We supply hands and wrists to prosthetic workshops, who build them into patients' arm sockets. Our reps and the fitters need something to put in a patient's hands before a socket exists: a right myoelectric hand with five powered digits on a self-contained demonstration handle. Anyone should be able to open and close it without electrodes. Each digit must stop when it meets the object. It has to show a fingertip pinch and a key grip, and keep hold when the power goes off. We expect 250 a year.

The hand goes under our 1.5 mm silicone glove, so it needs an adult's proportions: at most 200 mm from wrist face to fingertip, 90 mm across the palm without the thumb, and 600 g. With the handle, stay under 500 mm and 1.2 kg, and keep the grip under 45 mm across. Each digit should lift and hold half a kilo at its tip. I want 15 N in key grip and a full close in 1.3 s unloaded. The wrist turns by hand, stays put under that load and never lets go by accident. It must fit the workshops' quick-disconnect wrist: 45 mm outside, 12 mm pilot, four M3 on an 18 mm circle, four-pole coaxial connector. Supply is 7.4 V. Our charger gives 8.4 V, 1 A through a 5.5 x 2.1 mm plug, and one charge should last 1,000 open-and-close cycles. Use is indoors, 5 to 40 °C, no water. A fitter must be able to swap one finger with hand tools and leave the others alone.

Aim for a build cost of about 3,000 euros and no more than 50,000 in tooling. We have our own mills, lathes, sheet-metal and assembly benches, and regular suppliers for castings, forgings, mouldings, printing, gears, springs, heat treatment, plating and electronics.

## Design

## What half a kilo asks of a finger

If the second joint follows the knuckle, a load on the tip works on both. With 79 mm from knuckle to pad, 37 mm from second joint to pad and a following ratio of 1.09:

- Index, middle, ring: 4.9 N × (79 + 1.09 × 37) mm = 0.585 Nm.
- Little finger, 6 mm shorter: 0.56 Nm.
- Thumb, with a rigid outer joint: 4.9 N × 65 mm = 0.32 Nm.

Closing 90 degrees in 1.3 s needs at least 69 deg/s. Holding without power needs a drive that the load can't turn back.

## Where the motors go

| Choice | Alternative | Why it loses |
|---|---|---|
| Gearmotor inside each digit | Five in the palm, pulling tendons | Side by side they take about 54 × 42 mm, the controller's place, and a finger swap means rethreading tendons |
| Worm at the knuckle | Leadscrew and crank | An 8 mm crank needs 11 mm of stroke plus a 5 mm nut; the hand grows to 193 mm and the torque to 0.66 Nm |
| Tendon to the second joint | Rigid link | A knock on the fingertip's back would go into the gear teeth; a tendon goes slack and lets the tip fold |
| Thumb swung by hand | Sixth motor | Another drive and bridge, for a movement made only between grips |
| Cells end to end | Cells side by side | Two cells, cradle and 3.5 mm tube walls need about 49 mm, against the 45 allowed |

## A drive that fits a 42 mm segment

The gearmotor is 10 mm across and lies along the digit. Mitre gears turn the drive to a worm, which walks round a bronze sector fixed to the knuckle. The ratio is 64 × 25 = 1,600.

- Speed: 22,000 rpm / 1,600 = 13.75 rpm, or 82 deg/s.
- Long motor: 2 mNm × 1,600 × 0.2 = 0.64 Nm rated. The 20% efficiency is an assumption.
- Short motor: 0.9 mNm gives 0.29 Nm rated.
- At the current limits the fingers reach 0.97 Nm and the thumb 1.13 Nm.

The long motor's tail lies 37.3 mm from the knuckle. The little finger and thumb have their second joint at 36 mm, so they take the short motor.

The worm's lead angle is about 5 degrees. It holds if friction stays above tan 5° × cos 20° = 0.08, which greased steel on bronze should give at rest. The thumb's peak puts 1.13 Nm / 7.5 mm = 150 N along the worm, and bronze bush flanges take it at about 11 MPa, where slow greased bronze bears some 25.

There is no encoder. Each digit stalls on a metal stop at either end or on the object, and the controller sees the current.

## Bending the tip, and not bending the thumb's

A braided loop runs from an off-centre eye in the sector, under the motor and over two rollers, to an adjustable anchor in the fingertip. The middle roller keeps it 3.8 mm from the straight joint, so the payload pulls 4.9 N × 37 / 3.8 = 48 N. A coil spring straightens the tip.

The thumb gets no tendon. With one, its peak would give only 1.13 Nm / (64 + 1.09 × 28) mm = 12 N. An aluminium plate locks its outer joint, and the pinch becomes 1.126 Nm / 64 mm = 17.6 N.

## Palm, thumb base and wrist

Knuckles stand 18 to 21.5 mm apart and cowls are 16.2 mm wide, which leaves 1.8 mm at the tightest pair. A milled chassis carries the fingers, each on a tang with one M3 screw reached from the palm. The shells carry no finger load.

The thumb carrier turns through 95 degrees between a foot at the wrist and a lug behind the knuckles. The payload asks 4.9 N × 77 mm = 0.38 Nm plus the thumb's own weight. Disc springs on a dry bronze washer are set to 0.65 Nm.

The quick-disconnect is bought as both halves, with a 2 Nm ratchet in 15-degree clicks. I estimate 1.6 Nm from all five payloads. It releases only at 315 degrees from palm up, behind a 4 Nm click.

## A handle round the battery

Two 18650 cells in line make a pack 19 mm across and 133 mm long, inside a 40 mm aluminium tube. If a cycle drew the full 2.8 A limit for 3 s, 1,000 cycles would use 2.3 Ah of the pack's 2.6. A sprung rocker gives the open and close signals that electrodes would give. The charging circuit cuts off when the pack is outside about 0 to 45 °C.

Cradle and lead hood are keyed to the tube, so the screwed tail cap can't twist the wiring. Wrist torque passes through the head's two threads, and both get threadlocker.

## What 250 sets a year justify

The tooling limit pays for small parts that repeat, not for shells. One cowl and one clevis serve all five digits, and one fingertip serves four.

| Pieces | Material | Process and what it asks |
|---|---|---|
| Brackets, knuckle housings, chassis, thumb carrier and foot | Aluminium 7075-T6 | Milled; rounded inside corners |
| Collar, head, tube, cap | Aluminium 6061-T6 | Turned, anodised; thread reliefs |
| Thumb lock | Aluminium 6061-T6 | Laser-cut |
| Worms and shafts | Stainless 420 | Turned, hardened, ground |
| Bevel gears, 2,500 a year | Stainless 420 | Metal injection moulded; gate well in the hub |
| Sectors; bushes; friction washer | Phosphor bronze | Turned and hobbed; turned; laser-cut |
| Cowls, digit housings, clevises, fingertips | PA6 | Moulded; draft and straight-pull cores |
| Shells, back panel, thumb tip and cover, cradle, hood | PA12 | Powder printed; no tools |
| Wrist plate, joint pins | Stainless 303 | Turned |
| Rollers; tendon anchors | Brass C360 | Turned from drawn bar; milled |
| Thrust plates; lead covers | Stainless 304; PET | Laser-cut; die-cut |
| Boards | FR4 | Reflowed |

Gearmotors, wrist unit, pack, switches, connectors, springs, dowels and screws are bought.

## Getting two wires past a knuckle

Each motor lead is 0.6 mm across and held in one silicone sleeve on the bracket and another on the knuckle. Between them a finger's lead keeps 24.2 mm of free length and bows in a bay 1 mm deep. A wall parts the bay from the worm, and a film covers it. The thumb's two leads share one bay. Supply and signals cross the wrist through the coaxial connector.

## Building it and swapping a finger

1. Press the bushes into the bracket, then fit worm, shaft and gearmotor.
2. Add sector, knuckle, cowl and spindle. Hook the digit housing on and screw it down.
3. Fit the second joint and set the tendon before the fingertip goes on.
4. Join thumb unit, chassis and wrist plate, then add fingers, back shell, board and palm shell.
5. Build the handle from the head backwards and close it with the cap.

To swap a finger, remove the two panel screws, one motor plug and one M3 screw.

## Check against the brief

- **Five powered digits, stopping on the object:** met in layout; stall thresholds to be tested.
- **Pinch and key grip:** met by the 95-degree thumb swing. The closing thumb meets the index finger about five degrees before its own stop.
- **Half a kilo per digit:** index, middle and ring to be tested, 0.64 calculated against 0.59 Nm before finger weight and glove; if short, they too must lift at peak current and rest. Missed as a continuous rating by the little finger (0.29 against 0.56) and thumb (0.29 against 0.32). They should lift it for one stroke at peak current and the worm then holds. I keep the short little finger for the glove's proportions. The controller therefore makes both motors rest between such lifts, but never keeps a digit from opening; how long they rest has to be found before delivery, by repeated lifts with the payload, in the glove and at 40 °C, and it slows them.
- **Key grip 15 N:** 17.6 N calculated; to be tested, since efficiency is assumed and a low pack gives less. Below 17%, or about 19% with the pack down at 6.2 V, the thumb needs a stronger motor.
- **Close in 1.3 s:** to be tested. It is 1.1 s calculated at 7.4 V without friction, and slower as the pack runs down: below 6.2 V it misses, so before that the controller must refuse to close the hand, but still open it.
- **Holds without power:** to be tested, also under vibration. The price is that a trapped finger stays trapped until power returns.
- **Freeing a trapped finger without power:** missed, as the model has no emergency release. Before any patient tries the hand, each digit must get a tested one that works by hand, through the glove and under full grip, without power or tools, and that never opens by itself. Where it parts the drive between worm and knuckle, and how a hand works it against up to 1.13 Nm, has to be worked out. It may cost width and weight.
- **Hand size:** met, about 178 mm long and 80 mm across.
- **Whole length and grip:** met, 445 mm and 40 mm, or 42 mm over the rocker.
- **Mass:** about 500 g and 1,050 g estimated; to be weighed.
- **Wrist holds and stays on:** to be tested on the bought unit. One must be measured before plate and collar are machined.
- **Use without electrodes, wrist interface, 7.4 V supply, charger:** met by rocker, two cells in series and a 5.5 × 2.1 mm socket. The wrist is drawn with 45 mm plate, 12 mm pilot, four M3 on 18 mm and four-pole connector; its fit waits for the measured unit.
- **1,000 cycles:** to be tested, also at 5 °C. Cold and the charging path's blocking diode may use up the 0.3 Ah left over; then it needs cells of higher capacity.
- **Indoor use, glove:** met for dry use, except that charging at 40 °C is to be tested: the cut-off lies only about 5 degrees higher, and the pack warms as it charges. Nothing is sealed, and the glove keeps dirt out. Pressed pins in nylon are sized for swelling. Glove fit is open: two layers take 3 mm and the closest cowls leave 1.8, so its webs must begin ahead of them, which has to be tried on your glove.
- **Finger swap:** met.
- **250 a year, cost and tooling:** not costed; before release, six moulds must be quoted against the 50,000 euros and a full set against the 3,000. Shared mouldings, printed shells and the hand-set thumb serve them.

The fingertip also strays up to 7 degrees from the 1.09 ratio, which a grip that ends in a stall tolerates.

design.py (build123d, millimetres) builds the pieces and their assembly, and ends with product, the parts list, where each made piece names the folder of its shop programs. Its other words: bodies: what moves as one, the first standing still; joins: how the copies of a body hold; joints: a tree, each at 0 in the pose drawn; after: joints that move first; holds_by: the pair that keeps a setting, or hand, or load; flexible: thin and springy; stops: copies that meet at the end of a range; couples: gears, screws, belts and cables; springs: their two ends; cables: drawn only; order: each copy with the way it comes from, and how far; show: about six seconds of the product at work; stands: false if it is held, hung or bolted down; comes_out: pulls right out; yearly: how many are made in a year; spec: the ratings, loads, sizes and flows of such a product; aside: pushed off its place meanwhile; drives: what moves each axis; tools: tool points with their payload; tolerances: datums, sizes and fits that matter, by piece. Part 1 of 4:

FILE: design.py
"""Right myoelectric hand with five powered digits, on its demonstration handle."""
import functools
import math
from bisect import bisect
from itertools import accumulate

from build123d import *


# The hand's frame: x from the wrist to the fingertips, y toward the little finger, z out of the palm.
AXIS_HEIGHT = 28
KNUCKLES = {"index": (92, -29.5, -1), "middle": (95, -8, -3), "ring": (90.5, 12.5, -3), "little": (86, 30.5, -1)}
FINGERS = list(KNUCKLES)
DIGITS = [*FINGERS, "thumb"]
LONG, SHORT = 42, 36  # knuckle to second joint, along the tube
LENGTH = {"index": LONG, "middle": LONG, "ring": LONG, "little": SHORT, "thumb": SHORT}
FLEX = {"index": 46, "middle": 37, "ring": 29, "little": 22, "thumb": 31}
OPEN_LEAN, THUMB_LEAN, FINGER_TRAVEL, THUMB_TRAVEL, THUMB_SWING = 20, 32, 90, 66, 95
LEAN = {n: FLEX[n] + (OPEN_LEAN if n in FINGERS else THUMB_LEAN) for n in DIGITS}  # each tube against its knuckle
TIP_RATIO = 1.09
THUMB_AXIS = (-18, 3)  # y, z
THUMB_KNUCKLE_X, THUMB_OFFSET = 41, 18

# A digit's frame: origin on the knuckle axis, x along the tube, z toward the palm.
MOTOR_Z, JOINT_Z, WORM_X = -14.5, -13, -11
MOTOR_D, MOTOR_SEAT_D, GEARHEAD_X, GEARHEAD_L = 10, 10.02, -4.5, 17.2
MOTOR_L = {LONG: 24.6, SHORT: 18}
OUTPUT_D, OUTPUT_FLAT = 2, 0.75  # gearhead shaft, and its flat from the axis
PRESSURE_ANGLE = 20
MODULE, WHEEL_TEETH, WHEEL_W, BACKLASH, LEAD_ANGLE = 0.6, 25, 4, 0.06, 4.9
WHEEL_R = MODULE * WHEEL_TEETH / 2 / math.cos(math.radians(LEAD_ANGLE))
WORM_R, WORM_LEAD = -WORM_X - WHEEL_R, 2 * math.pi * WHEEL_R / WHEEL_TEETH
WHEEL_D, THROAT_R = 16.6, 4
WORM_D, WORM_ROOT_D, WORM_ROOT_W, WORM_L, WORM_SEAT_D, WORM_SEAT_L = 8.1, 5.45, 0.4, 7, 3.015, 3
SHAFT_D, NEAR_JOURNAL_D, PRESS, RUN, CLOSE = 3, 3.5, 0.02, 0.03, 0.01  # holes for bought pins are reamed under or over
BEVEL_MODULE, BEVEL_TEETH, BEVEL_FACE, BEVEL_FRONT, BEVEL_BACK, BEVEL_HUB_D = 0.5, 14, 1.6, 2.7, 5.6, 4.6
GLUE_GAP, GATE_WELL = 0.04, (1.55, 1, 0.3)  # the well's place, diameter and depth
BUSH_D, BUSH_PRESS, BUSH_L, BUSH_FLANGE_D, END_FLOAT = 4.5, 0.035, 1.9, 5.4, 0.08
WORM_SEAT_FIT, WINDOW_BAND, THRUST_BAND = "js5", 0.015, 0.01  # the bands are plus or minus: each face of the cage's window; each flange, and the worm's length
SECTOR = [(-10, 9.6), (2.2, 2), (5.6, -3.2), (4.4, -9), (-10, -9)]
WHEEL_PIN, TENDON_EYE, DOWEL_D, DOWEL_L = (-4.2, 1.5), (4.1, -3.7), 2.5, 8

# Gear bracket
BRACKET_W, BRACKET_BACK, BRACKET_FRONT, PLATE_T, PLATE_W = 13.6, -5.3, 4.5, 1, 15.2
RING_R, PLATE_R, PLATE_TOP, LUG_R = 6.1, 7.2, -2.4, 3
CAGE_W, CAGE_X, CAGE_Z, WINDOW = 10.8, (-14.4, -7.7), (-8.6, 6.3), 8.7
WHEEL_GAP, WHEEL_GAP_W, NOSE_GAP_W, NOSE_GAP_Z = [(-7.5, -7.6), (-4, -8.5)], 6, 8.8, -3.5  # the gap's two steps, as x, z
BUSH_FLANGE = (WINDOW - WORM_L - END_FLOAT) / 2
FLANGE_SCREW, LEAD_SLOT, LEAD_SLOT_W = (4.8, -5.2), (4.6, -9.6), 2.1  # y each side, z
SET_SCREW_LEAN, SET_SCREW_L = 14, 3  # leant, for a full diameter of thread
CUTTER_R, FORK_RELIEF = 1.3, 2.1  # inside corners
# A half spigot reaches into the tube, and its claw stands in the slot across the tube's back. 50 N on the back of the second joint pulls the claw with 110 N, 20 MPa on the nylon
SPIGOT_R, CLAW_X, CLAW_W, CLAW_H, CLAW_PLAY = 5.85, (8, 9.2), 8, 0.75, 0.03

# Each motor lead is fast in a sleeve on the bracket and in another on the knuckle. Between them it bows in a flat bay, which a wall parts from the worm cage
LEAD_D, SLEEVE_W, SLEEVE_L, LEAD_BAY_DEPTH, LEAD_COVER_T = 0.6, 1.5, 2.5, 1, 0.25
LEAD_ROOT, LEAD_BEND_R, LEAD_WINDOW_X = (-3.9, -4.4), 2.7, 0.7  # where the lead leaves the bracket's groove; the groove's bend; its end over the lead slot
FINGER_BOW, THUMB_BOW = ((-17.8, -7), 225, 24.2), ((-13, 4.5), 90, 22.4)  # where the bow ends, its heading there, and its length
FINGER_BAY = [(-5, 2.8), (-14, 2.8, 5), (-19.4, -8, 1.05), (-14, -5.2, 4), (-5, -5.2)]
THUMB_BAY = [(-5, -2.6), (-9.5, -1.5, 4), (-13, 6.3, 1.05), (-15.5, 0, 4), (-15.5, -7.8, 5), (-5, -7.8)]
LEAD_COVER, LEAD_COVER_R = [(-15.8, 3.5), (-21.8, -8), (-21.8, -11), (-17.2, -11), (-9.2, -8), (-7.6, -1.6), (-7.6, 3.5)], 1.5

# Knuckle housing, in the hand's directions about the knuckle axis
KNUCKLE_W, KNUCKLE_TOP, KNUCKLE_BOTTOM, KNUCKLE_BACK, KNUCKLE_EDGE_R = 15, 7.5, -11.2, -22, 4
NOSE_R, NOSE_W, NOSE_ROOT, NOSE_TAPER, SLOPE_X = 2.8, 8.6, -3.4, -7.5, -6
POCKET_X, POCKET_W, CAGE_CORNER_R = (-17.2, -6.4), 11.4, 0.8
STOP_FACE = (3.4, 1.5)  # where the floor of the bracket's fork meets the nose, along the tube
SKIRT = [(-7.2, -1), (-9, -8.2), (POCKET_X[0], KNUCKLE_BOTTOM)]
SLOT_W, SLOT_END = 4.06, -10.5
TANG_W, TANG_L, TANG_Z, DIGIT_SCREW_X = 7.9, 8.2, (-2, 4), -27

# Cowl
COWL_CENTRE, COWL_R, COWL_W, COWL_EDGE_R, COWL_WALL, COWL_RIM, COWL_FRONT = (-3, -7), 15, 16.2, 5.6, 1.1, -5.5, 3.4
DRAFT, SLOT_R = 0.6, 0.4

# Lofted bodies are rows of (x, y0, y1, z0, z1, fullness, widest line). The second joint's frame has its origin on that joint.
TONGUE_W, JOINT_R, GROOVE_W, BORE_END, GROOVE_START, SCREW_SEAT = 12, 5.5, 4, -3.4, -9.5, 7.3
NEAR_ROLLER, MIDDLE_ROLLER, NEAR_HOOK, FAR_HOOK = (-6.6, 5.5), (-0.3, 3), (3.6, -2.9), (21, -3)  # in the closed fist the spring clears roller and joint pin by 0.4 or more
RAMP = [(BRACKET_FRONT - 1, -3.6), (12.6, -8.05, 10), (22, -8.75)]  # the tendon slides on its blend
ROLLER_D, ROLLER_BORE, ROLLER_L, AXLE_D, HOOK_PIN_D, DRILL_STEP = 2.4, 1.6, 3.6, 1.5, 1, 0.05
JOINT_PIN_D, JOINT_PIN_L, JOINT_PIN_CHAMFER, NYLON_PRESS = 3, 16.2, 0.3, 0.03
# The tendon only wraps the tip's guide pin and doesn't run on it. A stall in the closed fist presses it with 190 N: 7 MPa on the nylon in the mean, 13 at the slot
GUIDE_PIN, GUIDE_PIN_D = (8.6, 0.5), 2.5
JOINT_SEAT_D, PIN_SEAT_FIT = 2.97, "H9"  # the reamed seat's size and the drilled seats' band keep the pins tight when the nylon swells
PIN_RING_D, PIN_RING_Z, PIN_RING_W = 2.85, 3, 0.7
CLEVIS_END, FORK_W, FORK_END, PIN_BOSS_D, PIN_BOSS_W = 11.4, 12.4, 5.8, 5.6, 16.2
CLEVIS = [(-JOINT_R, -7.6, 7.6, -6.4, 5.4, 4.5, 0), (2, -7.6, 7.6, -7, 5.4, 4.5, 0), (7, -7.5, 7.5, -7.2, 5.4, 4, 0), (CLEVIS_END, -6.4, 6.4, -6.8, 5.4, 2.8, 0)]
NOSE_END, NOSE_WALL = 26, 1.5
THRUST_W, THRUST_Z, THRUST_R, THRUST_T = 5.8, (-2.6, 3.45), 1.6, 1  # the plate under the tendon screw's head
NOSE = [(CLEVIS_END - 1, 3.2, -4.5, 3.7), (NOSE_END - 2.5, 3.06, -4.2, 3.56), (NOSE_END, 3.03, -3, 3.53)]  # x, half width, back, pad
TIP_SCREWS, TIP_SCREW_Z, TIP_SCREW_SEAT, TIP_SCREW_L = (14.4, 19), -0.6, 4.4, 8
ANCHOR_W, ANCHOR_X, ANCHOR_Z, ANCHOR_TONGUE, ANCHOR_SHOULDER, ANCHOR_EYE, EYE_D = 3, (12, 23), 2, 1.4, 15.2, 13.6, 1.2  # its screw moves it 1.5 each way
# Tips: (x, half width, back, pad), and the flat of each pad from the side
FINGERTIP = [(CLEVIS_END, 6.4, -6.8, 5.4), (18, 5.8, -6.2, 4.9), (26.5, 5.6, -5.9, 4.9), (31, 5.3, -3.8, 6.4), (34.5, 5.1, -1, 7.8), (41, 4.7, 1.4, 8.2)]
FINGER_PAD = [(28, 7.2), (42, 7.2)]
FINGERTIP_CORE = [(28, 3, -2.8, 3.5), (32, 2.1, -0.4, 3.44), (35.5, 1.6, 1.9, 3.4)]
THUMB_TIP = [(CLEVIS_END, 6.4, -6.8, 5.4), (16, 6.3, -6, 5.4), (22, 6.2, -5.6, 5.8), (33, 5.6, -4.4, 5.6)]
THUMB_PAD = [(23, 6.8), (35, -0.4)]
THUMB_TIP_CORE = [(28.5, 2, -1.4, 1.2)]
SPRING_D, SPRING_WIRE = 2.5, 0.3
LOCK, LOCK_R, LOCK_T = [(-3.3, 3.9), (-3.3, -4), (-0.5, -6.9), (11.1, -6.4), (11.1, 3.2), (-0.5, 5.6), (-5.4, 7.4), (-8.5, 7.4), (-8.5, 3.9)], 1, 3

# Chassis
WRIST_FACE, FLANGE_T, DECK_Z, BAR_TOP = 2, 6.5, (-11.5, -8.5), -3
MOUNT_L, TANG_SLOT_W, TANG_SLOT_L, HEAD_RECESS = 10, 8, 8.5, (6.2, 1.7)
BAY_Y, BAY_FLOOR = -5.8, -8  # the thumb's bay
DECK = [(8, BAY_Y), (10, BAY_Y), (13, -13), (38, -24), (49, -33), (62, -33), (62, 34), (45, 33), (20, 19), (12, 16.4), (8, 16.4)]
DECK_WINDOW = (22, 5.5, 13, 14)  # x, y, length, width
DECK_RIBS = [((-4.3, -1.5), -4), ((12.5, 16.4), 1)]  # their y and top; they run from the flange to the knuckles' bar
FLANGE = [(BAY_Y, 6.5), (19, 6.5), (19, -6), (16.4, -6), (16.4, DECK_Z[0]), (5.5, DECK_Z[0]), (5.5, -19.2), (BAY_Y, -19.2)]
LUG_X, THUMB_LUG_R = (56, 60), 4.5
BAR_POCKET, BAR_POCKET_FLOOR = (66.6, -18.75, 4.4, 5.4), -7  # between the index and middle mounts: x, y, length, width
POST, POST_D, POST_TOP, PALM_SEAT = (32, -1.5), 6, 4.5, 10.5
BOARD_Z, BOARD_T, BOARD_SCREWS, BOARD_BOSS_D = -13.5, 1.2, [(21, -8), (41, -19), (41, 19)], 5
BOARD = [(16, -12), (35, -22.5), (53, -22.5), (53, 22.5), (35, 22.5), (16, 13)]
MOTOR_PLUGS = {"thumb": (49.5, -18), "index": (49.5, -10), "middle": (49.5, -2), "ring": (49.5, 8), "little": (49.5, 17)}
SUPPLY_PLUG, SWITCH_PLUG = (19.5, 5.5), (25, 5.5)
SHELL_SCREWS, THUMB_LEAD_HOLE, THUMB_LEAD_D = [(53.5, -28.5), (47, 28.5)], (52, -21.5), 6  # its grommet passes the plug

# Shells
PALM = [(WRIST_FACE + 0.2, -22, 22, -22, 22, (2, 2), 0), (11, -23.4, 23.4, -22.3, 21.8, (2.05, 2.05), -0.4), (21, -27.5, 27.4, -23.2, 18.6, (2.3, 2.2), -2.1), (31, -32, 31.8, -24.5, 13.6, (2.7, 2.4), -4),
        (42, -36, 36.2, -26, 9, (3.2, 2.6), -6), (54, -38.6, 39.7, -27.3, 6, (4, 2.9), -7.5), (66, -39.4, 40.4, -27.9, 3.5, (4.5, 3.3), -8.5), (78, -39.5, 40.5, -27.9, 2, (4.5, 3.6), -9),
        (98, -39.5, 40.5, -27, 1, (4.5, 3.6), -9)]
WALL, SEAM_GAP, LEDGE, CUFF_X, CREASE = 1.6, 0.15, 1.5, 8.5, (0.8, 0.4)
SEAM = [(0, 4), (14, 4), (54, -4.5), (100, -4.5)]  # x, z
BAY_EDGE = [(0, BAY_Y), (30, BAY_Y), (40, -4.6), (50, -0.2)]
SCALLOP_W, SCALLOP_BACK, SCALLOP_R, WING_AHEAD, WING_BOTTOM, RIB_X, RIB_TOP = 17, 13, 6, 4, -16, (73.5, 86), -1
RIB_FOOT, RIB_WALL, RIB_SLOT_DEPTH = (64.5, -22.5), 1.1, 8  # the foot's x, z
PANEL = [(14, -15), (32, -24.5), (63, -26), (63, 26), (32, 24.5), (14, 15)]
PANEL_SCREWS, PANEL_SEAT, PANEL_HEAD = [(58.5, -16), (58.5, 16)], -24, -26.8
HAND_SWITCH_X, HAND_SWITCH_LEAN, HAND_SWITCH_R, SWITCH_WINDOW = 15.5, 33, 19.5, (4, 6.5)
HAND_SWITCH = (5, 11, 5)

# Thumb base
CARRIER_BOTTOM, CARRIER_FOOT_TOP, CARRIER_TOE, CARRIER_TOP, CARRIER_LUG_W, SPINE_CHAMFER = -31.5, -23.2, -5, 14.8, 7, 2.5
CARRIER_HEEL_R, CARRIER_WALL_BOTTOM, COVER_SCREWS_Z = 11, -9, (-14, -3)
COVER = [(-32.1, -10, 10, -10.2, 19, (4, 2.2), 0), (-22, -10.1, 10.1, -10, 29, (4, 2.2), 0), (-8, -10.2, 10.2, -10, 31, (4, 2.2), 0), (2, -10, 10, -9.6, 26, (4, 2.3), 0),
         (8, -9.6, 9.6, -8.6, 18, (4, 2.6), 0), (14, -6.4, 6.4, -6.4, 12, (4, 2.4), 0)]
COVER_OUTLINE = [(-32, -34), (-4.5, -34), (-3, -27, 5), (3, -18, 6), (4, -2.5, 5), (-17, 0, 4), (-18, 8.2, 1), (-13, 9.5, 1), (-13, 16), (-32, 16)]
COVER_ROOM_W, COVER_GROOVE_Z = 16.8, -28.5
FOOT_R, FRICTION_D, FRICTION_BORE, FRICTION_T, PIVOT_D, PIVOT_RECESS, STOP_R, STOP_SLOT_W = 13.5, 16, 5.3, 1, 5, (10.5, 4.65), 9.5, 3
# The pivot screw's shoulder slides in foot and carrier and doesn't bottom. With the hand unplugged, a key through the wrist plate sets the friction
# (300 N for 0.65 Nm; 30 degrees change it by 0.05), and a set screw under the thumb's cover locks it
PIVOT_L, PIVOT_THREAD_L, PIVOT_SEAT_DEPTH, STACK_L, PIVOT_LOCK_Z, PIVOT_LOCK_L, KEY_WAY_D = 10, 5.5, 5.4, 2.3, -28.7, 5, 3.4
PIVOT_HEAD_X = WRIST_FACE + PIVOT_RECESS[1] - STACK_L

# Wrist and handle: x runs from the wrist to the tail.
PLATE_D, PLATE_BACK, LEAD_BORE = 45, 2.5, 7
BOLT_R, CHASSIS_BOLTS, FOOT_BOLTS = 16, (10, -32, -88), (130, 220)
WRIST_DOWEL_D, CHASSIS_DOWELS, FOOT_DOWELS = 2, [(16.2, -3.2), (-2.8, -10)], [(-10, -1), (-8.8, 17.7)]  # the hand's y, z
# Prosthetic quick-disconnect wrist: the hub turns in a ball cage, whose balls and teeth lock in the crown
HUB_D, HUB_END, HUB_FLANGE_D, HUB_PILOT, HUB_BOLT_R, HUB_SCREW_SEAT = 27, 26, 29.4, (12, 1.5), 9, 18.5
BALL_CAGE_D, CROWN_D, CROWN_X, CROWN_TEETH, TEETH_X, TOOTH_DEPTH, WRIST_PLAY = 32, 38, (7, 23), 24, 19, 1, 0.06
BALL_D, BALL_X, BALL_DROP = 4, 11.5, 1.5
WRIST_STOP, RELEASE = -30, 315  # from palm up; palm down is 180, nine clicks short of the release
DOG_ANGLE, DOG_R, DOG_END = 7.5, 14.9, 7.5  # the hub's dog runs in a race in the cage, whose ends stop it
BALLS = dict(enumerate((0, 55, 120, 200, 275), 1))  # uneven, so that they find their pockets together only at the release
CROWN_KEY_D, CROWN_KEY_R, RING_GROOVE = 5, 18.5, (40, 1.6)  # the groove of DIN 472 38 x 1.5
SOCKET_D, SOCKET_L, PLUG_THREAD = 10, 16, 10  # coaxial connector
COLLAR_D, COLLAR_X, NECK_D, NECK_X, COLLAR_THREAD, COLLAR_END, COLLAR_LIP_D = 55, (5, 22), 39, 3, 50, 28, 33
HEAD_D, BAND_END, HEAD_END, HEAD_BULGE, HEAD_ROOM_D, HEAD_THROAT_D, WEB_X = 56, 28, 64, (47, 25.7), 46, 34, (34, 39)
TUBE_THREAD, TUBE_X, TUBE_D, GRIP_D, GRIP_X, TUBE_BORE = 36, (54, 261), 38.6, 40, 122.5, 33
KNURL_END, CAP_END, CAP_EDGE_R, FINE_PITCH, RELIEF, RELIEF_DEPTH = 201, 269, 4, 1, 2, 0.7
PANEL_LEAN, ROCKER_TURN, JACK_X, SWITCH_X, ROCKER_X = 37, -120, 78.5, 93.5, 89
JACK_SEAT, SWITCH_SEAT, ROCKER_SEAT, SWITCH_HOLE, SWITCH_BEZEL, ROCKER_D = 18.4, 18.4, 17.4, (10, 6.5), (13, 9), 14
JACK_THREAD, JACK_SEAT_D, BARREL_D, ROCKER_SEAT_D = 8, 11, 5.5, 18
CRADLE_X, CRADLE_RIM, RIM_D, PACK_D, PACK_X = (103, 243), 2, 34.4, 19, (108, 241)
# Cradle and hood are keyed to the tube. The cap touches neither: its wave spring presses them on the tube's step with 90 N, and 0.4 of scatter changes that by 20
TUBE_KEY_D, TUBE_KEY_R, TUBE_KEY_X, KEY_PLAY = 5, 16, 237, 0.3
CAP_NOSE, CAP_BORE, CAP_FLOOR, WAVE_BORE, WAVE_L = 254, 32, 266, 25.2, 2
HOOD_D, HOOD_WALL, HOOD_STEP = 31.4, 1.1, (251, 253.2)
CRADLE_WALL, CRADLE_RIBS, CLIP_X, CLIP_GAP = 2, (150, 195), (135, 212), 18.2
HANDLE_BOARD_X, HANDLE_BOARD_D, HANDLE_BOARD_SCREW, HANDLE_BOARD_FLAT = 247.5, 31, 11.5, 12.8  # the leads pass the flat
HANDLE_PLUGS = {"wrist": (0, 9, 4), "battery": (0, -9.5, 3), "rocker": (0, 3.6, 3), "charger": (-4.3, -4.3, 2), "switch": (4.3, -4.3, 2)}  # x, y on the board, ways

X, Y, Z = Vector(1, 0, 0), Vector(0, 1, 0), Vector(0, 0, 1)
ON_BASE, UNDER_BASE = (Align.CENTER, Align.CENTER, Align.MIN), (Align.CENTER, Align.CENTER, Align.MAX)
PITCH = {1.6: 0.35, 2: 0.4, 2.5: 0.45, 3: 0.5, 4: 0.7}
SIDES = (-1, 1)


def polar(r, angle, centre=(0, 0)):
    return centre[0] + r * math.cos(math.radians(angle)), centre[1] + r * math.sin(math.radians(angle))


def swung(point, lean):
    """A digit's (x, z) as its knuckle sees it at that lean."""
    return polar(point[1], lean + 90, polar(point[0], lean))


def hole(at, along, d, depth, **more):
    """A hole by its mouth. more: ream=True, thread=its depth, countersink=its diameter."""
    return {"at": tuple(at), "along": tuple(along), "d": d, "depth": depth, **more}


def across(place, d, width=18, **more):
    """A hole right through, along y, at place (x, z)."""
    return hole((place[0], width / 2, place[1]), -Y, d, width, **more)


POCKET_ROOF = round(swung((CAGE_X[1] - CAGE_CORNER_R, CAGE_Z[1] - CAGE_CORNER_R), OPEN_LEAN)[1] + CAGE_CORNER_R, 2)  # stops the worm cage of the open finger
SET_SCREW_WAY = Vector(0, *polar(1, SET_SCREW_LEAN))
KNUCKLE_HOLES = [across((0, 0), SHAFT_D + CLOSE, ream=True), across(WHEEL_PIN, DOWEL_D + CLOSE, ream=True)]  # the pins slip through these and are tight in the bronze
TANG_HOLE = hole((DIGIT_SCREW_X, 0, TANG_Z[1]), -Z, 3, 9, thread=7.5)
WHEEL_HOLES = [across((0, 0), SHAFT_D - CLOSE, ream=True), across(WHEEL_PIN, DOWEL_D - CLOSE, ream=True), across(TENDON_EYE, EYE_D)]
EYE_MOUTHS = [hole((TENDON_EYE[0], s * WHEEL_W / 2, TENDON_EYE[1]), Y * -s, EYE_D, WHEEL_W / 2, countersink=2) for s in SIDES]  # no edge to cut the tendon
ANCHOR_HOLES = [*[hole((ANCHOR_EYE, s * ANCHOR_TONGUE / 2, 0), Y * -s, EYE_D, ANCHOR_TONGUE / 2, countersink=2) for s in SIDES], hole((ANCHOR_X[1], 0, 0), -X, 1.6, 6.8, thread=6.2)]
SPINDLE_HOLE = across((0, 0), SHAFT_D + RUN, ream=True)
BRACKET_HOLES = [hole((WORM_X, 0, CAGE_Z[1]), -Z, BUSH_D, 17, ream=True), hole(Z * MOTOR_Z + SET_SCREW_WAY * 7.5, -SET_SCREW_WAY, 2, 4.6, thread=3.6)]
BRACKET_FACE_HOLES = [hole((BRACKET_FRONT, s * FLANGE_SCREW[0], FLANGE_SCREW[1]), -X, 2, 7, thread=6) for s in SIDES]
COWL_HOLES = [across((0, 0), SHAFT_D + 0.1), hole(Z * MOTOR_Z + SET_SCREW_WAY * 9, -SET_SCREW_WAY, 2.1, 3)]  # the set screw keys the cowl
CLEVIS_HOLES = [across((0, 0), JOINT_PIN_D + 0.15), across(GUIDE_PIN, GUIDE_PIN_D - DRILL_STEP), across(FAR_HOOK, HOOK_PIN_D + DRILL_STEP, 8),
                *[across((x, TIP_SCREW_Z), 1.35, 8) for x in TIP_SCREWS], hole((NOSE_END, 0, ANCHOR_Z), -X, 1.7, NOSE_WALL + 0.5)]
THRUST_HOLE = hole((0, ANCHOR_Z, THRUST_T), -Z, 1.7, 2)
LOCK_HOLES = [across((0, 0), JOINT_PIN_D + 0.1, 5), *[across(p, d + DRILL_STEP, 5) for p, d in ((NEAR_HOOK, HOOK_PIN_D), (NEAR_ROLLER, AXLE_D), (GUIDE_PIN, GUIDE_PIN_D))]]
CARRIER_HOLES = [hole((-THUMB_OFFSET, 0, CARRIER_BOTTOM), Z, PIVOT_D, PIVOT_SEAT_DEPTH, ream=True, countersink=5.6), hole((-THUMB_OFFSET, 0, CARRIER_BOTTOM + PIVOT_SEAT_DEPTH), Z, 4, 7.6, thread=6.4),
                 hole((-THUMB_OFFSET, -KNUCKLE_W / 2, PIVOT_LOCK_Z), Y, 3, 7.5, thread=6.5), hole((-THUMB_OFFSET, 0, CARRIER_TOP), -Z, SHAFT_D + RUN, 7, ream=True, countersink=3.6),
                 hole((STOP_R - THUMB_OFFSET, 0, CARRIER_BOTTOM), Z, DOWEL_D - PRESS, 10, ream=True, countersink=3.1), *[hole((KNUCKLE_BACK, 0, z), X, 2, 7, thread=6) for z in COVER_SCREWS_Z]]
CHASSIS_END_HOLES = [*[hole((WRIST_FACE, *polar(BOLT_R, a)), X, 3, 8.5, thread=7.5) for a in CHASSIS_BOLTS], hole((WRIST_FACE, 0, 0), X, LEAD_BORE, 7.5),
                     hole((LUG_X[0], *THUMB_AXIS), X, SHAFT_D - CLOSE, 5, ream=True), *[hole((WRIST_FACE, *p), X, WRIST_DOWEL_D + PRESS, 5, ream=True, countersink=2.6) for p in CHASSIS_DOWELS]]
CHASSIS_TOP_HOLES = [*[hole((x + DIGIT_SCREW_X, y, z + KNUCKLE_TOP), -Z, 3.2, 5) for x, y, z in KNUCKLES.values()], hole((*POST, POST_TOP), -Z, 2.5, 7, thread=5.5),
                     *[hole((*p, DECK_Z[1]), -Z, 2.4, 4) for p in SHELL_SCREWS], hole((*THUMB_LEAD_HOLE, DECK_Z[1]), -Z, THUMB_LEAD_D, 4),
                     *[hole((*p, DECK_Z[1]), -Z, 2, 7, thread=6) for p in BOARD_SCREWS]]
FOOT_HOLES = [hole((WRIST_FACE, *THUMB_AXIS), X, PIVOT_D, 8, ream=True), *[hole((WRIST_FACE, *polar(BOLT_R, a)), X, 3, 9, thread=8) for a in FOOT_BOLTS]]
FOOT_DOWEL_HOLES = [hole((WRIST_FACE, *p), X, WRIST_DOWEL_D + PRESS, 5, ream=True, countersink=2.6) for p in FOOT_DOWELS]
HUB_BOLTS = [polar(HUB_BOLT_R, 45 + 90 * k) for k in range(4)]
PLATE_DOWELS = [(-y, z) for y, z in CHASSIS_DOWELS + FOOT_DOWELS]
PLATE_SCREW_HOLES = [hole((PLATE_BACK, *polar(BOLT_R, 180 - a)), -X, 3.4, 6, countersink=6.9) for a in CHASSIS_BOLTS + FOOT_BOLTS]
PLATE_HOLES = [*PLATE_SCREW_HOLES, *[hole((PLATE_BACK, *p), -X, 3, 7, thread=6) for p in HUB_BOLTS], hole((PLATE_BACK, -THUMB_AXIS[0], THUMB_AXIS[1]), -X, KEY_WAY_D, 6),
               *[hole((-WRIST_FACE, *p), X, WRIST_DOWEL_D - PRESS, 6, ream=True, countersink=2.6) for p in PLATE_DOWELS]]


def housing_holes(length):
    pins = [(NEAR_ROLLER, AXLE_D - DRILL_STEP), (MIDDLE_ROLLER, AXLE_D + DRILL_STEP), (NEAR_HOOK, HOOK_PIN_D + DRILL_STEP)]  # the clevis's ears keep the last two in
    return [across((length, JOINT_Z), JOINT_SEAT_D, ream=True),
            *[hole((length + x, s * 6.5, JOINT_Z + z), Y * -s, d, 5.5) for (x, z), d in pins for s in SIDES],
            *[hole((BRACKET_FRONT, s * FLANGE_SCREW[0], FLANGE_SCREW[1]), X, 2.2, 3.5) for s in SIDES]]


# ---------------------------------------------------------------- features

def drill(holes):
    """Cuts the holes in the part that is being built."""
    for h in holes:
        r = (h["d"] - (PITCH[h["d"]] if "thread" in h else 0)) / 2
        mouth = Plane(h["at"], z_dir=h["along"])
        with Locations(mouth):
            Cylinder(r, h["depth"], align=ON_BASE, mode=Mode.SUBTRACT)
            if "thread" in h:
                Cylinder(h["d"] / 2, h["thread"], align=ON_BASE, mode=Mode.SUBTRACT)
            if "countersink" in h:
                Cone(h["countersink"] / 2, 0, h["countersink"] / 2, align=ON_BASE, mode=Mode.SUBTRACT)
        with Locations(mouth.offset(h["depth"])):
            Cone(r, 0, 0.6 * r, align=ON_BASE, mode=Mode.SUBTRACT)


def rod(at, along, d, length, mode=Mode.ADD):
    with Locations(Plane(at, z_dir=along)):
        Cylinder(d / 2, length, align=ON_BASE, mode=mode)


def patch(u, v, r=0.0, mode=Mode.ADD):
    """A rectangle in the current sketch, by its two spans; a single number is a width about zero."""
    (u0, u1), (v0, v1) = (sorted(s) if isinstance(s, tuple) else (-s / 2, s / 2) for s in (u, v))
    with Locations(((u0 + u1) / 2, (v0 + v1) / 2)):
        RectangleRounded(u1 - u0, v1 - v0, r, mode=mode) if r else Rectangle(u1 - u0, v1 - v0, mode=mode)


def outline(points, r=0.0, mode=Mode.ADD):
    """A polygon in the current sketch; a point's third number, or else r, rounds its corner."""
    turn = sum(a[0] * b[1] - a[1] * b[0] for a, b in zip(points, [*points[1:], points[0]]))
    face = Face(Wire.make_polygon([p[:2] for p in (points if turn > 0 else points[::-1])]))
    for p in points:
        if radius := p[2] if len(p) > 2 else r:
            face = face.fillet_2d(radius, [face.vertices().sort_by_distance(Vector(*p[:2]))[0]])
    add(face, mode=mode)


def prism(plane, points, span, r=0.0, grow=0.0):
    """A polygon on the plane, drawn out along its normal over span."""
    with BuildSketch(plane.offset(span[0])) as shape:
        outline(points, r)
        if grow:
            offset(amount=grow)
    return Solid.extrude(shape.sketch.face(), plane.z_dir * (span[1] - span[0]))


def tangent(point, r, side):
    """Where a line from the point touches a circle about the origin."""
    return polar(r, math.degrees(math.atan2(point[1], point[0]) + side * math.acos(r / math.hypot(*point[:2]))))


def tapered(*rows):
    """A ruled solid along x through rectangles (x, y0, y1, z0, z1)."""
    return Solid.make_loft([Wire.make_polygon([(x, y0, z0), (x, y1, z0), (x, y1, z1), (x, y0, z1)]) for x, y0, y1, z0, z1 in rows], ruled=True)


def waisted(x, width, mid, reach=12):
    """A slot along z that opens both ways from the parting at mid, by the draft."""
    spread = reach * math.tan(math.radians(DRAFT))
    rings = [[(x[0] - g, -width / 2 - g, z), (x[1] + g, -width / 2 - g, z), (x[1] + g, width / 2 + g, z), (x[0] - g, width / 2 + g, z)] for z, g in ((mid - reach, spread), (mid, 0), (mid + reach, spread))]
    faces = [Face(Wire.make_polygon(ring)) for ring in rings]
    return Solid.make_loft([face.fillet_2d(SLOT_R, face.vertices()).outer_wire() for face in faces], ruled=True)


def section(x, y0, y1, z0, z1, n, mid, slope):
    """The outline across X at x: y0 to y1 wide at height mid, z0 to z1 high. n (above, below): 2 an ellipse, 6 nearly square. Both halves lean in from mid by slope, the draft."""
    y, half, edges = (y0 + y1) / 2, (y1 - y0) / 2, []
    for high, power in zip((z1 - mid, z0 - mid), n):
        lean = min(slope * abs(high), 0.6 * half)
        turns = [k * math.pi / 400 for k in range(401)]
        rise = [abs(math.sin(t)) ** (2 / power) if 0 < k < 400 else 0 for k, t in enumerate(turns)]
        fine = [(y + (half - lean * r) * math.copysign(abs(math.cos(t)) ** (2 / power), math.cos(t)), mid + high * r) for t, r in zip(turns, rise)]
        run = [0, *accumulate(math.dist(a, b) for a, b in zip(fine, fine[1:]))]
        spots = [(bisect(run, s := run[-1] * k / 12) - 1, s) for k in range(1, 12)]
        points = [fine[0], *([a + (b - a) * (s - run[i]) / (run[i + 1] - run[i]) for a, b in zip(fine[i], fine[i + 1])] for i, s in spots), fine[-1]]
        ways = [Vector(0, -lean, way * high).normalized() * (run[-1] / 12) for way in (1, -1)]
        edges.append(Edge.make_spline([Vector(x, *p) for p in points], ways, parameters=list(range(13)), scale=False))
    return Wire(edges)


def rounded(row, depth, how):
    """Rows that close an end over depth: a "dome", or a barrel about "y"."""
    x, y0, y1, z0, z1, n, mid = row
    y, out = (y0 + y1) / 2, []
    for f in (0.12, 0.2, 0.3, 0.4, 0.5, 0.6, 0.7, 0.8, 0.87, 0.93, 0.97, 0.99, 1):
        fy = f if how == "dome" else 1
        out.append((x + depth * (1 - math.sqrt(1 - f * f)), y + (y0 - y) * fy, y + (y1 - y) * fy, mid + (z0 - mid) * f, mid + (z1 - mid) * f, n, mid))
    return out


def even(rows, count):
    """Rows at even steps, on curves that pass through the given ones and never overshoot them."""
    flat = [(*r[:5], *(r[5] if isinstance(r[5], tuple) else (r[5], r[5])), r[6]) for r in rows]
    steps = [math.hypot(b[0] - a[0], max(abs(v - u) for u, v in zip(a[1:5], b[1:5]))) for a, b in zip(flat, flat[1:])]
    rates = [[(v - u) / h for u, v in zip(a, b)] for a, b, h in zip(flat, flat[1:], steps)]
    slopes = [rates[0], *([2 * p * q / (p + q) if p * q > 0 else 0 for p, q in zip(a, b)] for a, b in zip(rates, rates[1:])), rates[-1]]
    out = []
    for i in range(count):
        s, k = i * sum(steps) / (count - 1), 0
        while k < len(steps) - 1 and s > steps[k]:
            s, k = s - steps[k], k + 1
        t, h = s / steps[k], steps[k]
        r = [(1 + 2 * t) * (1 - t) ** 2 * a + t * (1 - t) ** 2 * h * p + t * t * (3 - 2 * t) * b + t * t * (t - 1) * h * q for a, b, p, q in zip(flat[k], flat[k + 1], slopes[k], slopes[k + 1])]
        out.append((*r[:5], (r[5], r[6]), r[7]))
    return out


def body(rows, wall=0.0, start=None, end=None, draft=1.0, at=Plane.XY, count=20):
    """A smooth solid along X through rows. start, end: (depth, how) rounds that end. With wall: the room inside, which runs past both ends."""
    if wall:
        near = [(rows[max(k - 1, 0)], rows[min(k + 1, len(rows) - 1)]) for k in range(len(rows))]
        rows = [(r[0], *(r[i] + wall * math.hypot(1, (b[i] - a[i]) / (b[0] - a[0])) * (1 if i % 2 else -1) for i in range(1, 5)), *r[5:]) for r, (a, b) in zip(rows, near)]
        rows = [(rows[0][0] - 1, *rows[0][1:]), *rows[1:-1], (rows[-1][0] + 1, *rows[-1][1:])]
    if start:
        rows = rounded(rows[0], *start) + rows[1:]
    if end:
        rows = rows[:-1] + rounded(rows[-1], -end[0], end[1])[::-1]
    return Solid.make_loft([at * section(*r, math.tan(math.radians(draft))) for r in even(rows, count)])


def gap_flank(pitch_r, module, teeth, backlash):
    """One flank of an involute tooth gap, from root to beyond the tip, as (radius, degrees from the gap's middle)."""
    base = pitch_r * math.cos(math.radians(PRESSURE_ANGLE))
    involute = lambda r: math.tan(a := math.acos(min(base / r, 1))) - a
    radii = [pitch_r + k * module for k in (-1.25, -0.6, -0.2, 0.3, 0.8, 1.3)]
    return [(r, math.degrees(math.pi / 2 / teeth + backlash / 2 / pitch_r + involute(r) - involute(pitch_r))) for r in radii]


def gap_wire(left, right):
    return Wire([Edge.make_line(left[0], left[1]), Edge.make_spline(left[1:]), Edge.make_line(left[-1], right[-1]),
                 Edge.make_spline(right[:0:-1]), Edge.make_line(right[1], right[0]), Edge.make_line(right[0], left[0])])


# ---------------------------------------------------------------- digit drive

def wheel_flank(y, side):
    """The flank that the worm's thread generates in the wheel's plane y, from root to beyond the tip, as (radius, degrees from the gap's middle)."""
    taper, rise, flank = math.tan(math.radians(PRESSURE_ANGLE)), WORM_LEAD / (2 * math.pi), []
    deepest = math.sqrt((WORM_R + 1.25 * MODULE) ** 2 - y**2) - WORM_R
    for k in range(6):
        depth = deepest - (deepest + 1.1 * MODULE) * k / 5
        r = math.hypot(WORM_R + depth, y)
        along = side * (WORM_LEAD / 4 + BACKLASH / 2 - (r - WORM_R) * taper) - rise * math.asin(y / r)
        contact = depth / (side * taper * (WORM_R + depth) / r - rise * y / r**2)
        flank.append((math.hypot(WHEEL_R - depth, contact), math.degrees(math.atan2(contact, WHEEL_R - depth) + (along - contact) / WHEEL_R)))
    return [(WHEEL_R - deepest, flank[0][1]), *flank]


def make_wheel_sector(toothed=True):
    """A throated worm wheel: its teeth wrap the worm and bear along a line."""
    point = lambda r, a, y: Vector(polar(r, a)[0], y, polar(r, a)[1])
    planes = [0.175 * WHEEL_W * k for k in range(-3, 4)]
    with BuildPart() as wheel:
        with BuildSketch(Plane.XZ):
            Circle(WHEEL_D / 2)
            outline(SECTOR, 1.5, Mode.INTERSECT)
        extrude(amount=WHEEL_W / 2, both=True)
        Torus(WHEEL_R + MODULE + THROAT_R, THROAT_R, rotation=(90, 0, 0), mode=Mode.SUBTRACT)
        gap = Solid.make_loft([gap_wire(*([point(r, a, y) for r, a in wheel_flank(y, s)] for s in SIDES)) for y in planes])
        for k in range(-6, 9) if toothed else ():
            add(gap.rotate(Axis.Y, -180 - OPEN_LEAN - (k + 0.5) * 360 / WHEEL_TEETH), mode=Mode.SUBTRACT)
        drill(WHEEL_HOLES + EYE_MOUTHS)
    return wheel.part


def make_worm():
    root, top = WORM_ROOT_D / 2, WORM_D / 2 + 0.2
    mouth = WORM_ROOT_W / 2 + (top - root) * math.tan(math.radians(PRESSURE_ANGLE))
    groove = Face(Wire.make_polygon([(root, 0, -WORM_ROOT_W / 2), (top, 0, -mouth), (top, 0, mouth), (root, 0, WORM_ROOT_W / 2)]))
    turn = Solid.sweep(groove, Wire([Edge.make_helix(WORM_LEAD, WORM_LEAD, root)]), is_frenet=True)
    with BuildPart() as worm:
        Cylinder(WORM_D / 2, WORM_L, rotation=(0, 0, 100))
        for k in range(-3, 3):
            add(turn.moved(Pos(0, 0, k * WORM_LEAD)), mode=Mode.SUBTRACT)
        Cylinder(SHAFT_D / 2, WORM_L, mode=Mode.SUBTRACT)
    return worm.part


SHAFT_Z = (MOTOR_Z + BEVEL_FRONT, MOTOR_Z + BEVEL_BACK, CAGE_Z[1] - 0.2)  # small end, shoulder, far end
# The near journal, whose shoulder stops on the worm and so sets the bevels' mesh; the worm's seat; the far journal
SHAFT_STEPS = [(NEAR_JOURNAL_D - CLOSE, SHAFT_Z[1], -WORM_L / 2), (WORM_SEAT_D, -WORM_L / 2, WORM_SEAT_L - WORM_L / 2), (SHAFT_D - CLOSE, WORM_SEAT_L - WORM_L / 2, SHAFT_Z[2])]


def make_worm_shaft():
    with BuildPart() as shaft:
        for d, start, end in SHAFT_STEPS:
            rod((0, 0, start), Z, d, end - start)
        rod((0, 0, SHAFT_Z[0]), Z, OUTPUT_D, SHAFT_Z[1] - SHAFT_Z[0])
        chamfer(shaft.edges().sort_by(Axis.Z)[-1], 0.3)
        with BuildSketch(Plane.XY.offset(SHAFT_Z[0])):
            patch((OUTPUT_FLAT, OUTPUT_D), OUTPUT_D)
        extrude(amount=SHAFT_Z[1] - SHAFT_Z[0], mode=Mode.SUBTRACT)
    return shaft.part


def bevel_point(back_r, share=1.0):
    """(r, z) from the apex of a point on a mitre gear's back cone, brought in toward the apex to that share."""
    return back_r * math.sqrt(0.5) * share, (BEVEL_MODULE * BEVEL_TEETH - back_r * math.sqrt(0.5)) * share


BEVEL_CONE = BEVEL_MODULE * BEVEL_TEETH * math.sqrt(0.5)


def make_bevel_gear():
    inner, tip, root = 1 - BEVEL_FACE / BEVEL_CONE, BEVEL_CONE + BEVEL_MODULE, BEVEL_CONE - 1.5 * BEVEL_MODULE
    flank = [(bevel_point(r), a * math.sqrt(2)) for r, a in gap_flank(BEVEL_CONE, BEVEL_MODULE, BEVEL_TEETH * math.sqrt(2), BACKLASH)]
    toe = bevel_point(tip, inner)
    with BuildPart() as gear:
        with BuildSketch(Plane.XZ):
            outline([(0, BEVEL_FRONT), (sum(toe) - BEVEL_FRONT - 0.1, BEVEL_FRONT), toe, bevel_point(tip), bevel_point(root), (BEVEL_HUB_D / 2, bevel_point(root)[1]), (BEVEL_HUB_D / 2, BEVEL_BACK), (0, BEVEL_BACK)])
        revolve(axis=Axis.Z)
        gap = Solid.make_loft([gap_wire(*([Vector(*polar(r * level / z, s * a), level) for (r, z), a in flank] for s in SIDES)) for level in (1.5, 4.5)])
        with PolarLocations(0, BEVEL_TEETH, start_angle=180 / BEVEL_TEETH):
            add(gap, mode=Mode.SUBTRACT)
        with BuildSketch():
            Circle((OUTPUT_D + GLUE_GAP) / 2)
            patch((OUTPUT_FLAT + GLUE_GAP / 2, OUTPUT_D), OUTPUT_D, mode=Mode.SUBTRACT)
        extrude(amount=BEVEL_BACK, mode=Mode.SUBTRACT)
        rod((GATE_WELL[0], 0, BEVEL_BACK), -Z, *GATE_WELL[1:], Mode.SUBTRACT)  # keeps the gate's stub under the hub's face
    return gear.part


def make_far_bush(journal=SHAFT_D):
    """Its flange takes the worm's thrust."""
    with BuildPart() as bush:
        Cylinder(BUSH_FLANGE_D / 2, BUSH_FLANGE, align=UNDER_BASE)
        Cylinder((BUSH_D + BUSH_PRESS) / 2, BUSH_L, align=ON_BASE)
        chamfer(bush.edges().sort_by(Axis.Z)[-1], 0.2)
        Hole((journal + RUN) / 2)
    return bush.part


def make_near_bush():
    return make_far_bush(NEAR_JOURNAL_D)


def lead_groove():
    """The middle of the groove in the bracket's side, as x, z: from the window into the lead slot, round a bend, and out behind the lug."""
    x, z = LEAD_ROOT[0], LEAD_SLOT[1]
    bend = [polar(LEAD_BEND_R, a, (x + LEAD_BEND_R, z + LEAD_BEND_R)) for a in (270, 225, 180)]
    return Wire([Edge.make_line((LEAD_WINDOW_X, z), bend[0]), Edge.make_three_point_arc(*bend), Edge.make_line(bend[-1], (x, -LUG_R))])


def make_gear_bracket():
    plate_back = BRACKET_FRONT - PLATE_T
    with BuildPart() as bracket:
        with BuildSketch(Plane.YZ.offset(BRACKET_BACK)):  # ring round the gearhead, rising to the lugs
            outline([(-BRACKET_W / 2, LUG_R), (-BRACKET_W / 2, MOTOR_Z - RING_R, RING_R), (BRACKET_W / 2, MOTOR_Z - RING_R, RING_R), (BRACKET_W / 2, LUG_R)])
        extrude(amount=plate_back - BRACKET_BACK)
        with BuildSketch(Plane.YZ.offset(plate_back)):  # the plate that shows between cowl and tube
            outline([(-PLATE_W / 2, LUG_R), (-PLATE_W / 2, MOTOR_Z - PLATE_R, PLATE_R), (PLATE_W / 2, MOTOR_Z - PLATE_R, PLATE_R), (PLATE_W / 2, LUG_R)])
        extrude(amount=PLATE_T)
        with BuildSketch(Plane.YZ.offset(CAGE_X[0])):  # worm cage
            patch(CAGE_W, CAGE_Z, 1)
        extrude(amount=BRACKET_BACK - CAGE_X[0])
        with BuildSketch(Plane.XZ):
            outline([(CAGE_X[0], -25), (BRACKET_FRONT, -25), (BRACKET_FRONT, PLATE_TOP), tangent((BRACKET_FRONT, PLATE_TOP), LUG_R, 1), (-LUG_R, 0), (-LUG_R, -WINDOW / 2, 1.6),
                     (CAGE_X[1], -WINDOW / 2, 1.6), (CAGE_X[1], CAGE_Z[1], CAGE_CORNER_R), (CAGE_X[0], CAGE_Z[1], CAGE_CORNER_R)])
            Circle(LUG_R)
        extrude(amount=PLATE_W, both=True, mode=Mode.INTERSECT)
        with BuildSketch(Plane.YZ.offset(CAGE_X[0])):
            patch(WINDOW, WINDOW, 1.05)
        extrude(amount=WINDOW, mode=Mode.SUBTRACT)
        for x, z in WHEEL_GAP:  # room for the sector and the tendon
            with BuildSketch(Plane.YZ.offset(BRACKET_FRONT)):
                patch(WHEEL_GAP_W, (z, 10), CUTTER_R)
            extrude(amount=x - BRACKET_FRONT, mode=Mode.SUBTRACT)
        with BuildSketch(Plane.YZ.offset(BRACKET_FRONT)):  # room for the knuckle's nose
            patch(NOSE_GAP_W, (NOSE_GAP_Z + FORK_RELIEF / 2, 10))
            with Locations((0, NOSE_GAP_Z + FORK_RELIEF / 2)):  # relieved, so that the floor is flat where it stops
                SlotCenterToCenter(NOSE_W, FORK_RELIEF)
        extrude(amount=-LUG_R - 1 - BRACKET_FRONT, mode=Mode.SUBTRACT)
        with BuildSketch(Plane.YZ.offset(BRACKET_FRONT)):  # half spigot
            with Locations((0, MOTOR_Z)):
                Circle(SPIGOT_R)
            patch(PLATE_W, (MOTOR_Z, 0), mode=Mode.SUBTRACT)
        extrude(amount=CLAW_X[1] - BRACKET_FRONT)
        with BuildSketch(Plane.YZ.offset(CLAW_X[0])):  # claw
            with Locations((0, MOTOR_Z - CLAW_H)):
                Circle(SPIGOT_R)
            patch(CLAW_W, (MOTOR_Z, -25), mode=Mode.INTERSECT)
        extrude(amount=CLAW_X[1] - CLAW_X[0])
        rod((GEARHEAD_X, 0, MOTOR_Z), X, MOTOR_SEAT_D, GEARHEAD_L, Mode.SUBTRACT)
        rod((BRACKET_BACK, 0, MOTOR_Z), X, 8.2, 2, Mode.SUBTRACT)  # passes the bevel gear
        with BuildSketch(Plane.YZ.offset(BRACKET_BACK)):  # the leads lie beside the gearhead in these
            for s in SIDES:
                SlotCenterPoint((s * LEAD_SLOT[0] / 2, (LEAD_SLOT[1] + MOTOR_Z) / 2), (s * LEAD_SLOT[0], LEAD_SLOT[1]), LEAD_SLOT_W)
        extrude(amount=BRACKET_FRONT - BRACKET_BACK, mode=Mode.SUBTRACT)
        for s in SIDES:  # the cowl covers these
            with BuildSketch(Plane.XZ.offset(s * CAGE_W / 2)):
                SlotArc(lead_groove(), SLEEVE_W)
            extrude(amount=s * SLEEVE_W, mode=Mode.SUBTRACT)
        drill([SPINDLE_HOLE, *BRACKET_HOLES, *BRACKET_FACE_HOLES])
    return bracket.part


def knuckle_nose(closed):
    """The side outline of knuckle housing and thumb carrier, from the slope round to the skirt. Its front face stops the digit at the lean closed."""
    face = [swung((x, NOSE_GAP_Z), closed) for x in STOP_FACE]
    return [(SLOPE_X, KNUCKLE_TOP), *face, tangent(face[1], NOSE_R, -1), tangent(SKIRT[0], NOSE_R, 1), (*SKIRT[0], 1.6), (*SKIRT[1], 2)]


def cut_knuckle_seat():
    """Tapers the nose and cuts the sector's slot and the holes for its two pins."""
    for s in SIDES:
        add(prism(Plane.XY, [(NOSE_TAPER, s * KNUCKLE_W / 2), (NOSE_ROOT, s * NOSE_W / 2, 1.6), (5, s * NOSE_W / 2), (5, s * KNUCKLE_W / 2)], (-5, 10)), mode=Mode.SUBTRACT)
    with BuildSketch(Plane.XY.offset(-5)) as slot:
        patch((SLOT_END, 8), SLOT_W, 1.6)
    extrude(slot.sketch, amount=15, mode=Mode.SUBTRACT)
    drill(KNUCKLE_HOLES)


def sleeve_channel(bow):
    """The two ends of the channel that takes a sleeve and leads out of a bay, as x, z."""
    start, heading, _ = bow
    return [polar(along, heading, start) for along in (-2, 7)]

def cut_lead_bay(side, bay, bow):
    face = Plane.XZ.offset(-side * KNUCKLE_W / 2)
    with BuildSketch(face) as recess:
        outline(bay)
    extrude(recess.sketch, amount=side * LEAD_BAY_DEPTH, mode=Mode.SUBTRACT)
    with BuildSketch(face) as channel:
        start, end = sleeve_channel(bow)
        SlotCenterPoint((Vector(start) + Vector(end)) / 2, end, SLEEVE_W)
    extrude(channel.sketch, amount=side * SLEEVE_W, mode=Mode.SUBTRACT)


def make_knuckle_housing():
    with BuildPart() as knuckle:
        with BuildSketch(Plane.XZ):
            outline([(KNUCKLE_BACK, KNUCKLE_TOP), *knuckle_nose(OPEN_LEAN + FINGER_TRAVEL), SKIRT[2], (KNUCKLE_BACK, KNUCKLE_BOTTOM)])
            Circle(NOSE_R)
        extrude(amount=KNUCKLE_W / 2, both=True)
        with BuildSketch(Plane.YZ):
            patch(KNUCKLE_W, (-20, KNUCKLE_TOP), KNUCKLE_EDGE_R)
        extrude(amount=30, both=True, mode=Mode.INTERSECT)
        with BuildSketch(Plane.XY.offset(TANG_Z[0])):
            outline([(KNUCKLE_BACK, -TANG_W / 2), (KNUCKLE_BACK, TANG_W / 2), (KNUCKLE_BACK - TANG_L, TANG_W / 2, 2.5), (KNUCKLE_BACK - TANG_L, -TANG_W / 2, 2.5)])
        extrude(amount=TANG_Z[1] - TANG_Z[0])
        with BuildSketch(Plane.XY.offset(POCKET_ROOF)):
            patch(POCKET_X, POCKET_W, 1.6)
        extrude(amount=-20, mode=Mode.SUBTRACT)
        cut_knuckle_seat()
        for s in SIDES:
            cut_lead_bay(s, FINGER_BAY, FINGER_BOW)
        drill([TANG_HOLE])
    return knuckle.part


def make_lead_cover():
    """A film that is bonded over a lead's bay"""
    with BuildPart() as cover:
        with BuildSketch():
            outline(LEAD_COVER, LEAD_COVER_R)
        extrude(amount=LEAD_COVER_T)
    return cover.part


def cowl_form(inset):
    """The cowl's outside, or with the wall as inset its room, open toward the palm."""
    r, half, top = COWL_R - inset, COWL_W / 2 - inset, LUG_R + 1
    back, bottom, lean = COWL_CENTRE[0] - r, COWL_CENTRE[1] - r, 30 * math.tan(math.radians(DRAFT))
    with BuildPart(mode=Mode.PRIVATE) as form:
        with BuildSketch(Plane.XZ):
            outline([(back, top), (back, bottom, r), (10, bottom), (10, top)])
        extrude(amount=half + 0.05, both=True)
        fillet([e for e in form.edges() if abs(e.center().Y) > half and e.center().Z < top - 1 and e.center().X < 9], COWL_EDGE_R - inset)
        add(prism(Plane.YZ, [(-half, top), (-half + lean, top - 30), (half - lean, top - 30), (half, top)], (-25, 15)), mode=Mode.INTERSECT)
    return form.part


def cowl_outline():
    """The cowl from the side: a hood, with an ear that reaches to the spindle."""
    return prism(Plane.XZ, [(-25, -30), (COWL_FRONT + 0.15, -30), (COWL_FRONT - 0.25, LUG_R, 2.9), (-LUG_R + 0.1, LUG_R, 2.9), (-LUG_R, COWL_RIM, 1), (-25, COWL_RIM)], (-12, 12))


def make_cowl(drilled=True):
    with BuildPart() as cowl:
        add(cowl_form(0))
        add(cowl_form(COWL_WALL), mode=Mode.SUBTRACT)
        add(cowl_outline(), mode=Mode.INTERSECT)
        drill(COWL_HOLES if drilled else [])
    return cowl.part


def housing_core(length):
    """The room for the motor, with leads and tendon on its palm side, and the tendon's ramp at the mouth. It fits the spigot, and clears the motor's tail by 0.6 at the back and 0.3 at the sides."""
    rows = [(BRACKET_FRONT - 1, -6, 6, -20.47, -8.1, (5, 2), MOTOR_Z), (CLAW_X[1], -5.9, 5.9, -20.4, -8.2, (3.8, 2), MOTOR_Z), (16, -5.54, 5.54, -20.33, -8.3, (3.1, 2), MOTOR_Z),
            (length + BORE_END, -5.29, 5.29, -20.09, -8.55, (2.8, 2), MOTOR_Z)]
    (mouth, _), (end, _) = RAMP[0], RAMP[-1]
    ramp = prism(Plane.XZ, [(mouth, -10), *RAMP, (end, -10)], (-4, 4)) & tapered(*[(x, -w, w, -11, 0) for x, w in ((mouth, 3.2), (SCREW_SEAT - 0.5, 1.9), (end + 1, 1.2))])
    return body(rows, draft=0, count=12).fuse(ramp)


def housing_groove(length):
    """The slot for tendon and spring through the tongue, and the window over the roller."""
    window = waisted((length + GROOVE_START, length), GROOVE_W, JOINT_Z).split(Plane.XY.offset(JOINT_Z + 1))
    return waisted((length + BORE_END - 0.3, length + 10), GROOVE_W, JOINT_Z).fuse(window)


def claw_slot():
    return waisted((CLAW_X[0] - CLAW_PLAY, CLAW_X[1] + 0.25), CLAW_W + 1, MOTOR_Z - SPIGOT_R, 3)


@functools.cache
def housing_form(length):
    half = TONGUE_W / 2
    rows = [(BRACKET_FRONT, -7.7, 7.7, -22.1, PLATE_TOP, (6, 2.5), JOINT_Z), (8, -7.5, 7.5, -22.05, -3.2, (5, 2.5), JOINT_Z), (13, -7, 7, -21.7, -6.6, (3.2, 2.4), JOINT_Z),
            (length - 16, -6.7, 6.7, -21.5, -7.1, (3, 2.5), JOINT_Z), (length - 8, -half - 0.1, half + 0.1, -21.3, -7.3, (3, 2.8), JOINT_Z), (length - 2, -half, half, -21.1, -7.9, (3.2, 3), JOINT_Z),
            (length + JOINT_R, -half, half, -20.6, -8, (3.5, 3.2), JOINT_Z)]
    with BuildPart(mode=Mode.PRIVATE) as form:
        add(body(rows, end=(JOINT_R, "y"), count=30))
        for rise, long, wide in ((-3.5, 8, 10), (0.6, 5, 9), (2.2, 2.6, 7.8)):  # the roller's hump
            with BuildSketch(Plane.XY.offset(JOINT_Z + NEAR_ROLLER[1] + rise)):
                with Locations((length + NEAR_ROLLER[0] - 0.2, 0)):
                    RectangleRounded(long, wide, 1.1)
        loft(ruled=True)
        for s in SIDES:  # notches for the screw heads
            notch = waisted((SCREW_SEAT, 20), 8, FLANGE_SCREW[1] - 2).split(Plane.XY.offset(FLANGE_SCREW[1] - 1.98))
            add(notch.moved(Pos(0, s * (FLANGE_SCREW[0] + 2), 0)), mode=Mode.SUBTRACT)
    return form.part


def make_digit_housing(length=LONG):
    with BuildPart() as housing:
        add(housing_form(length))
        add(housing_core(length), mode=Mode.SUBTRACT)
        add([housing_groove(length), claw_slot()], mode=Mode.SUBTRACT)
        drill(housing_holes(length))
    return housing.part


def make_short_housing():
    return make_digit_housing(SHORT)


def nose_form(rows, play=0.0):
    """The clevis's nose, or with play the socket that takes it."""
    slope = math.tan(math.radians(DRAFT))
    return Solid.make_loft([section(x, -half - play, half + play, back - play, pad + play, (4, 4), max(0, back + 0.6), slope) for x, half, back, pad in rows], ruled=True)


def make_clevis(drilled=True):
    with BuildPart() as clevis:
        add(body(CLEVIS, start=(JOINT_R, "y")))
        add(waisted((CLEVIS_END - 0.02, 20), 20, 0), mode=Mode.SUBTRACT)  # draft on the shoulder
        add(nose_form(NOSE))
        with BuildSketch():  # a low boss round each end of the joint pin
            boss = [(0, PIN_BOSS_W / 2 + 0.04), (PIN_BOSS_D / 2, PIN_BOSS_W / 2), (PIN_BOSS_D / 2 + 0.3, FORK_W / 2 + 0.5)]
            outline([*boss, *[(r, -y) for r, y in boss[::-1]]])
        revolve(axis=Axis.Y)
        add(waisted((-10, FORK_END), FORK_W, 0), mode=Mode.SUBTRACT)
        with BuildSketch(Plane.XZ):  # clears the roller's hump when the finger is closed
            outline([(FORK_END - 0.5, 2.4), (8.7, 3.8, 1), (10, 6.2), (FORK_END - 0.5, 6.2)])
        extrude(amount=FORK_W / 2 - 1, both=True, mode=Mode.SUBTRACT)
        add(waisted((0, NOSE_END - NOSE_WALL), ANCHOR_W + 0.2, 0), mode=Mode.SUBTRACT)
        near, far, bed = TIP_SCREWS[0] + 1.3, TIP_SCREWS[1] - 1.3, ANCHOR_Z - ANCHOR_W / 2 - 0.05  # a bridge, with the anchor over it and the spring under it
        add(prism(Plane.XZ, [(near, 0), (near + 0.05, bed), (far - 0.05, bed), (far, 0), (far - 0.1, -1.3), (near + 0.1, -1.3)], (-2, 2)))
        drill(CLEVIS_HOLES if drilled else [])
    return clevis.part


SIDEWAYS = Plane((0, 0, 0), x_dir=X, z_dir=-Y)  # tips part on their plane of symmetry


def tip_form(rows, pad, dome):
    form = body([(x, back, front, -half, half, 2.5, 0) for x, half, back, front in rows], end=(dome, "dome"), at=SIDEWAYS, count=26)
    fall = 8 * math.tan(math.radians(2 * DRAFT))
    return form.cut(Solid.make_loft([Wire.make_polygon([(x, -8, z - fall), (x, 0, z), (x, 8, z - fall), (x, 8, 12), (x, -8, 12)]) for x, z in pad], ruled=True))
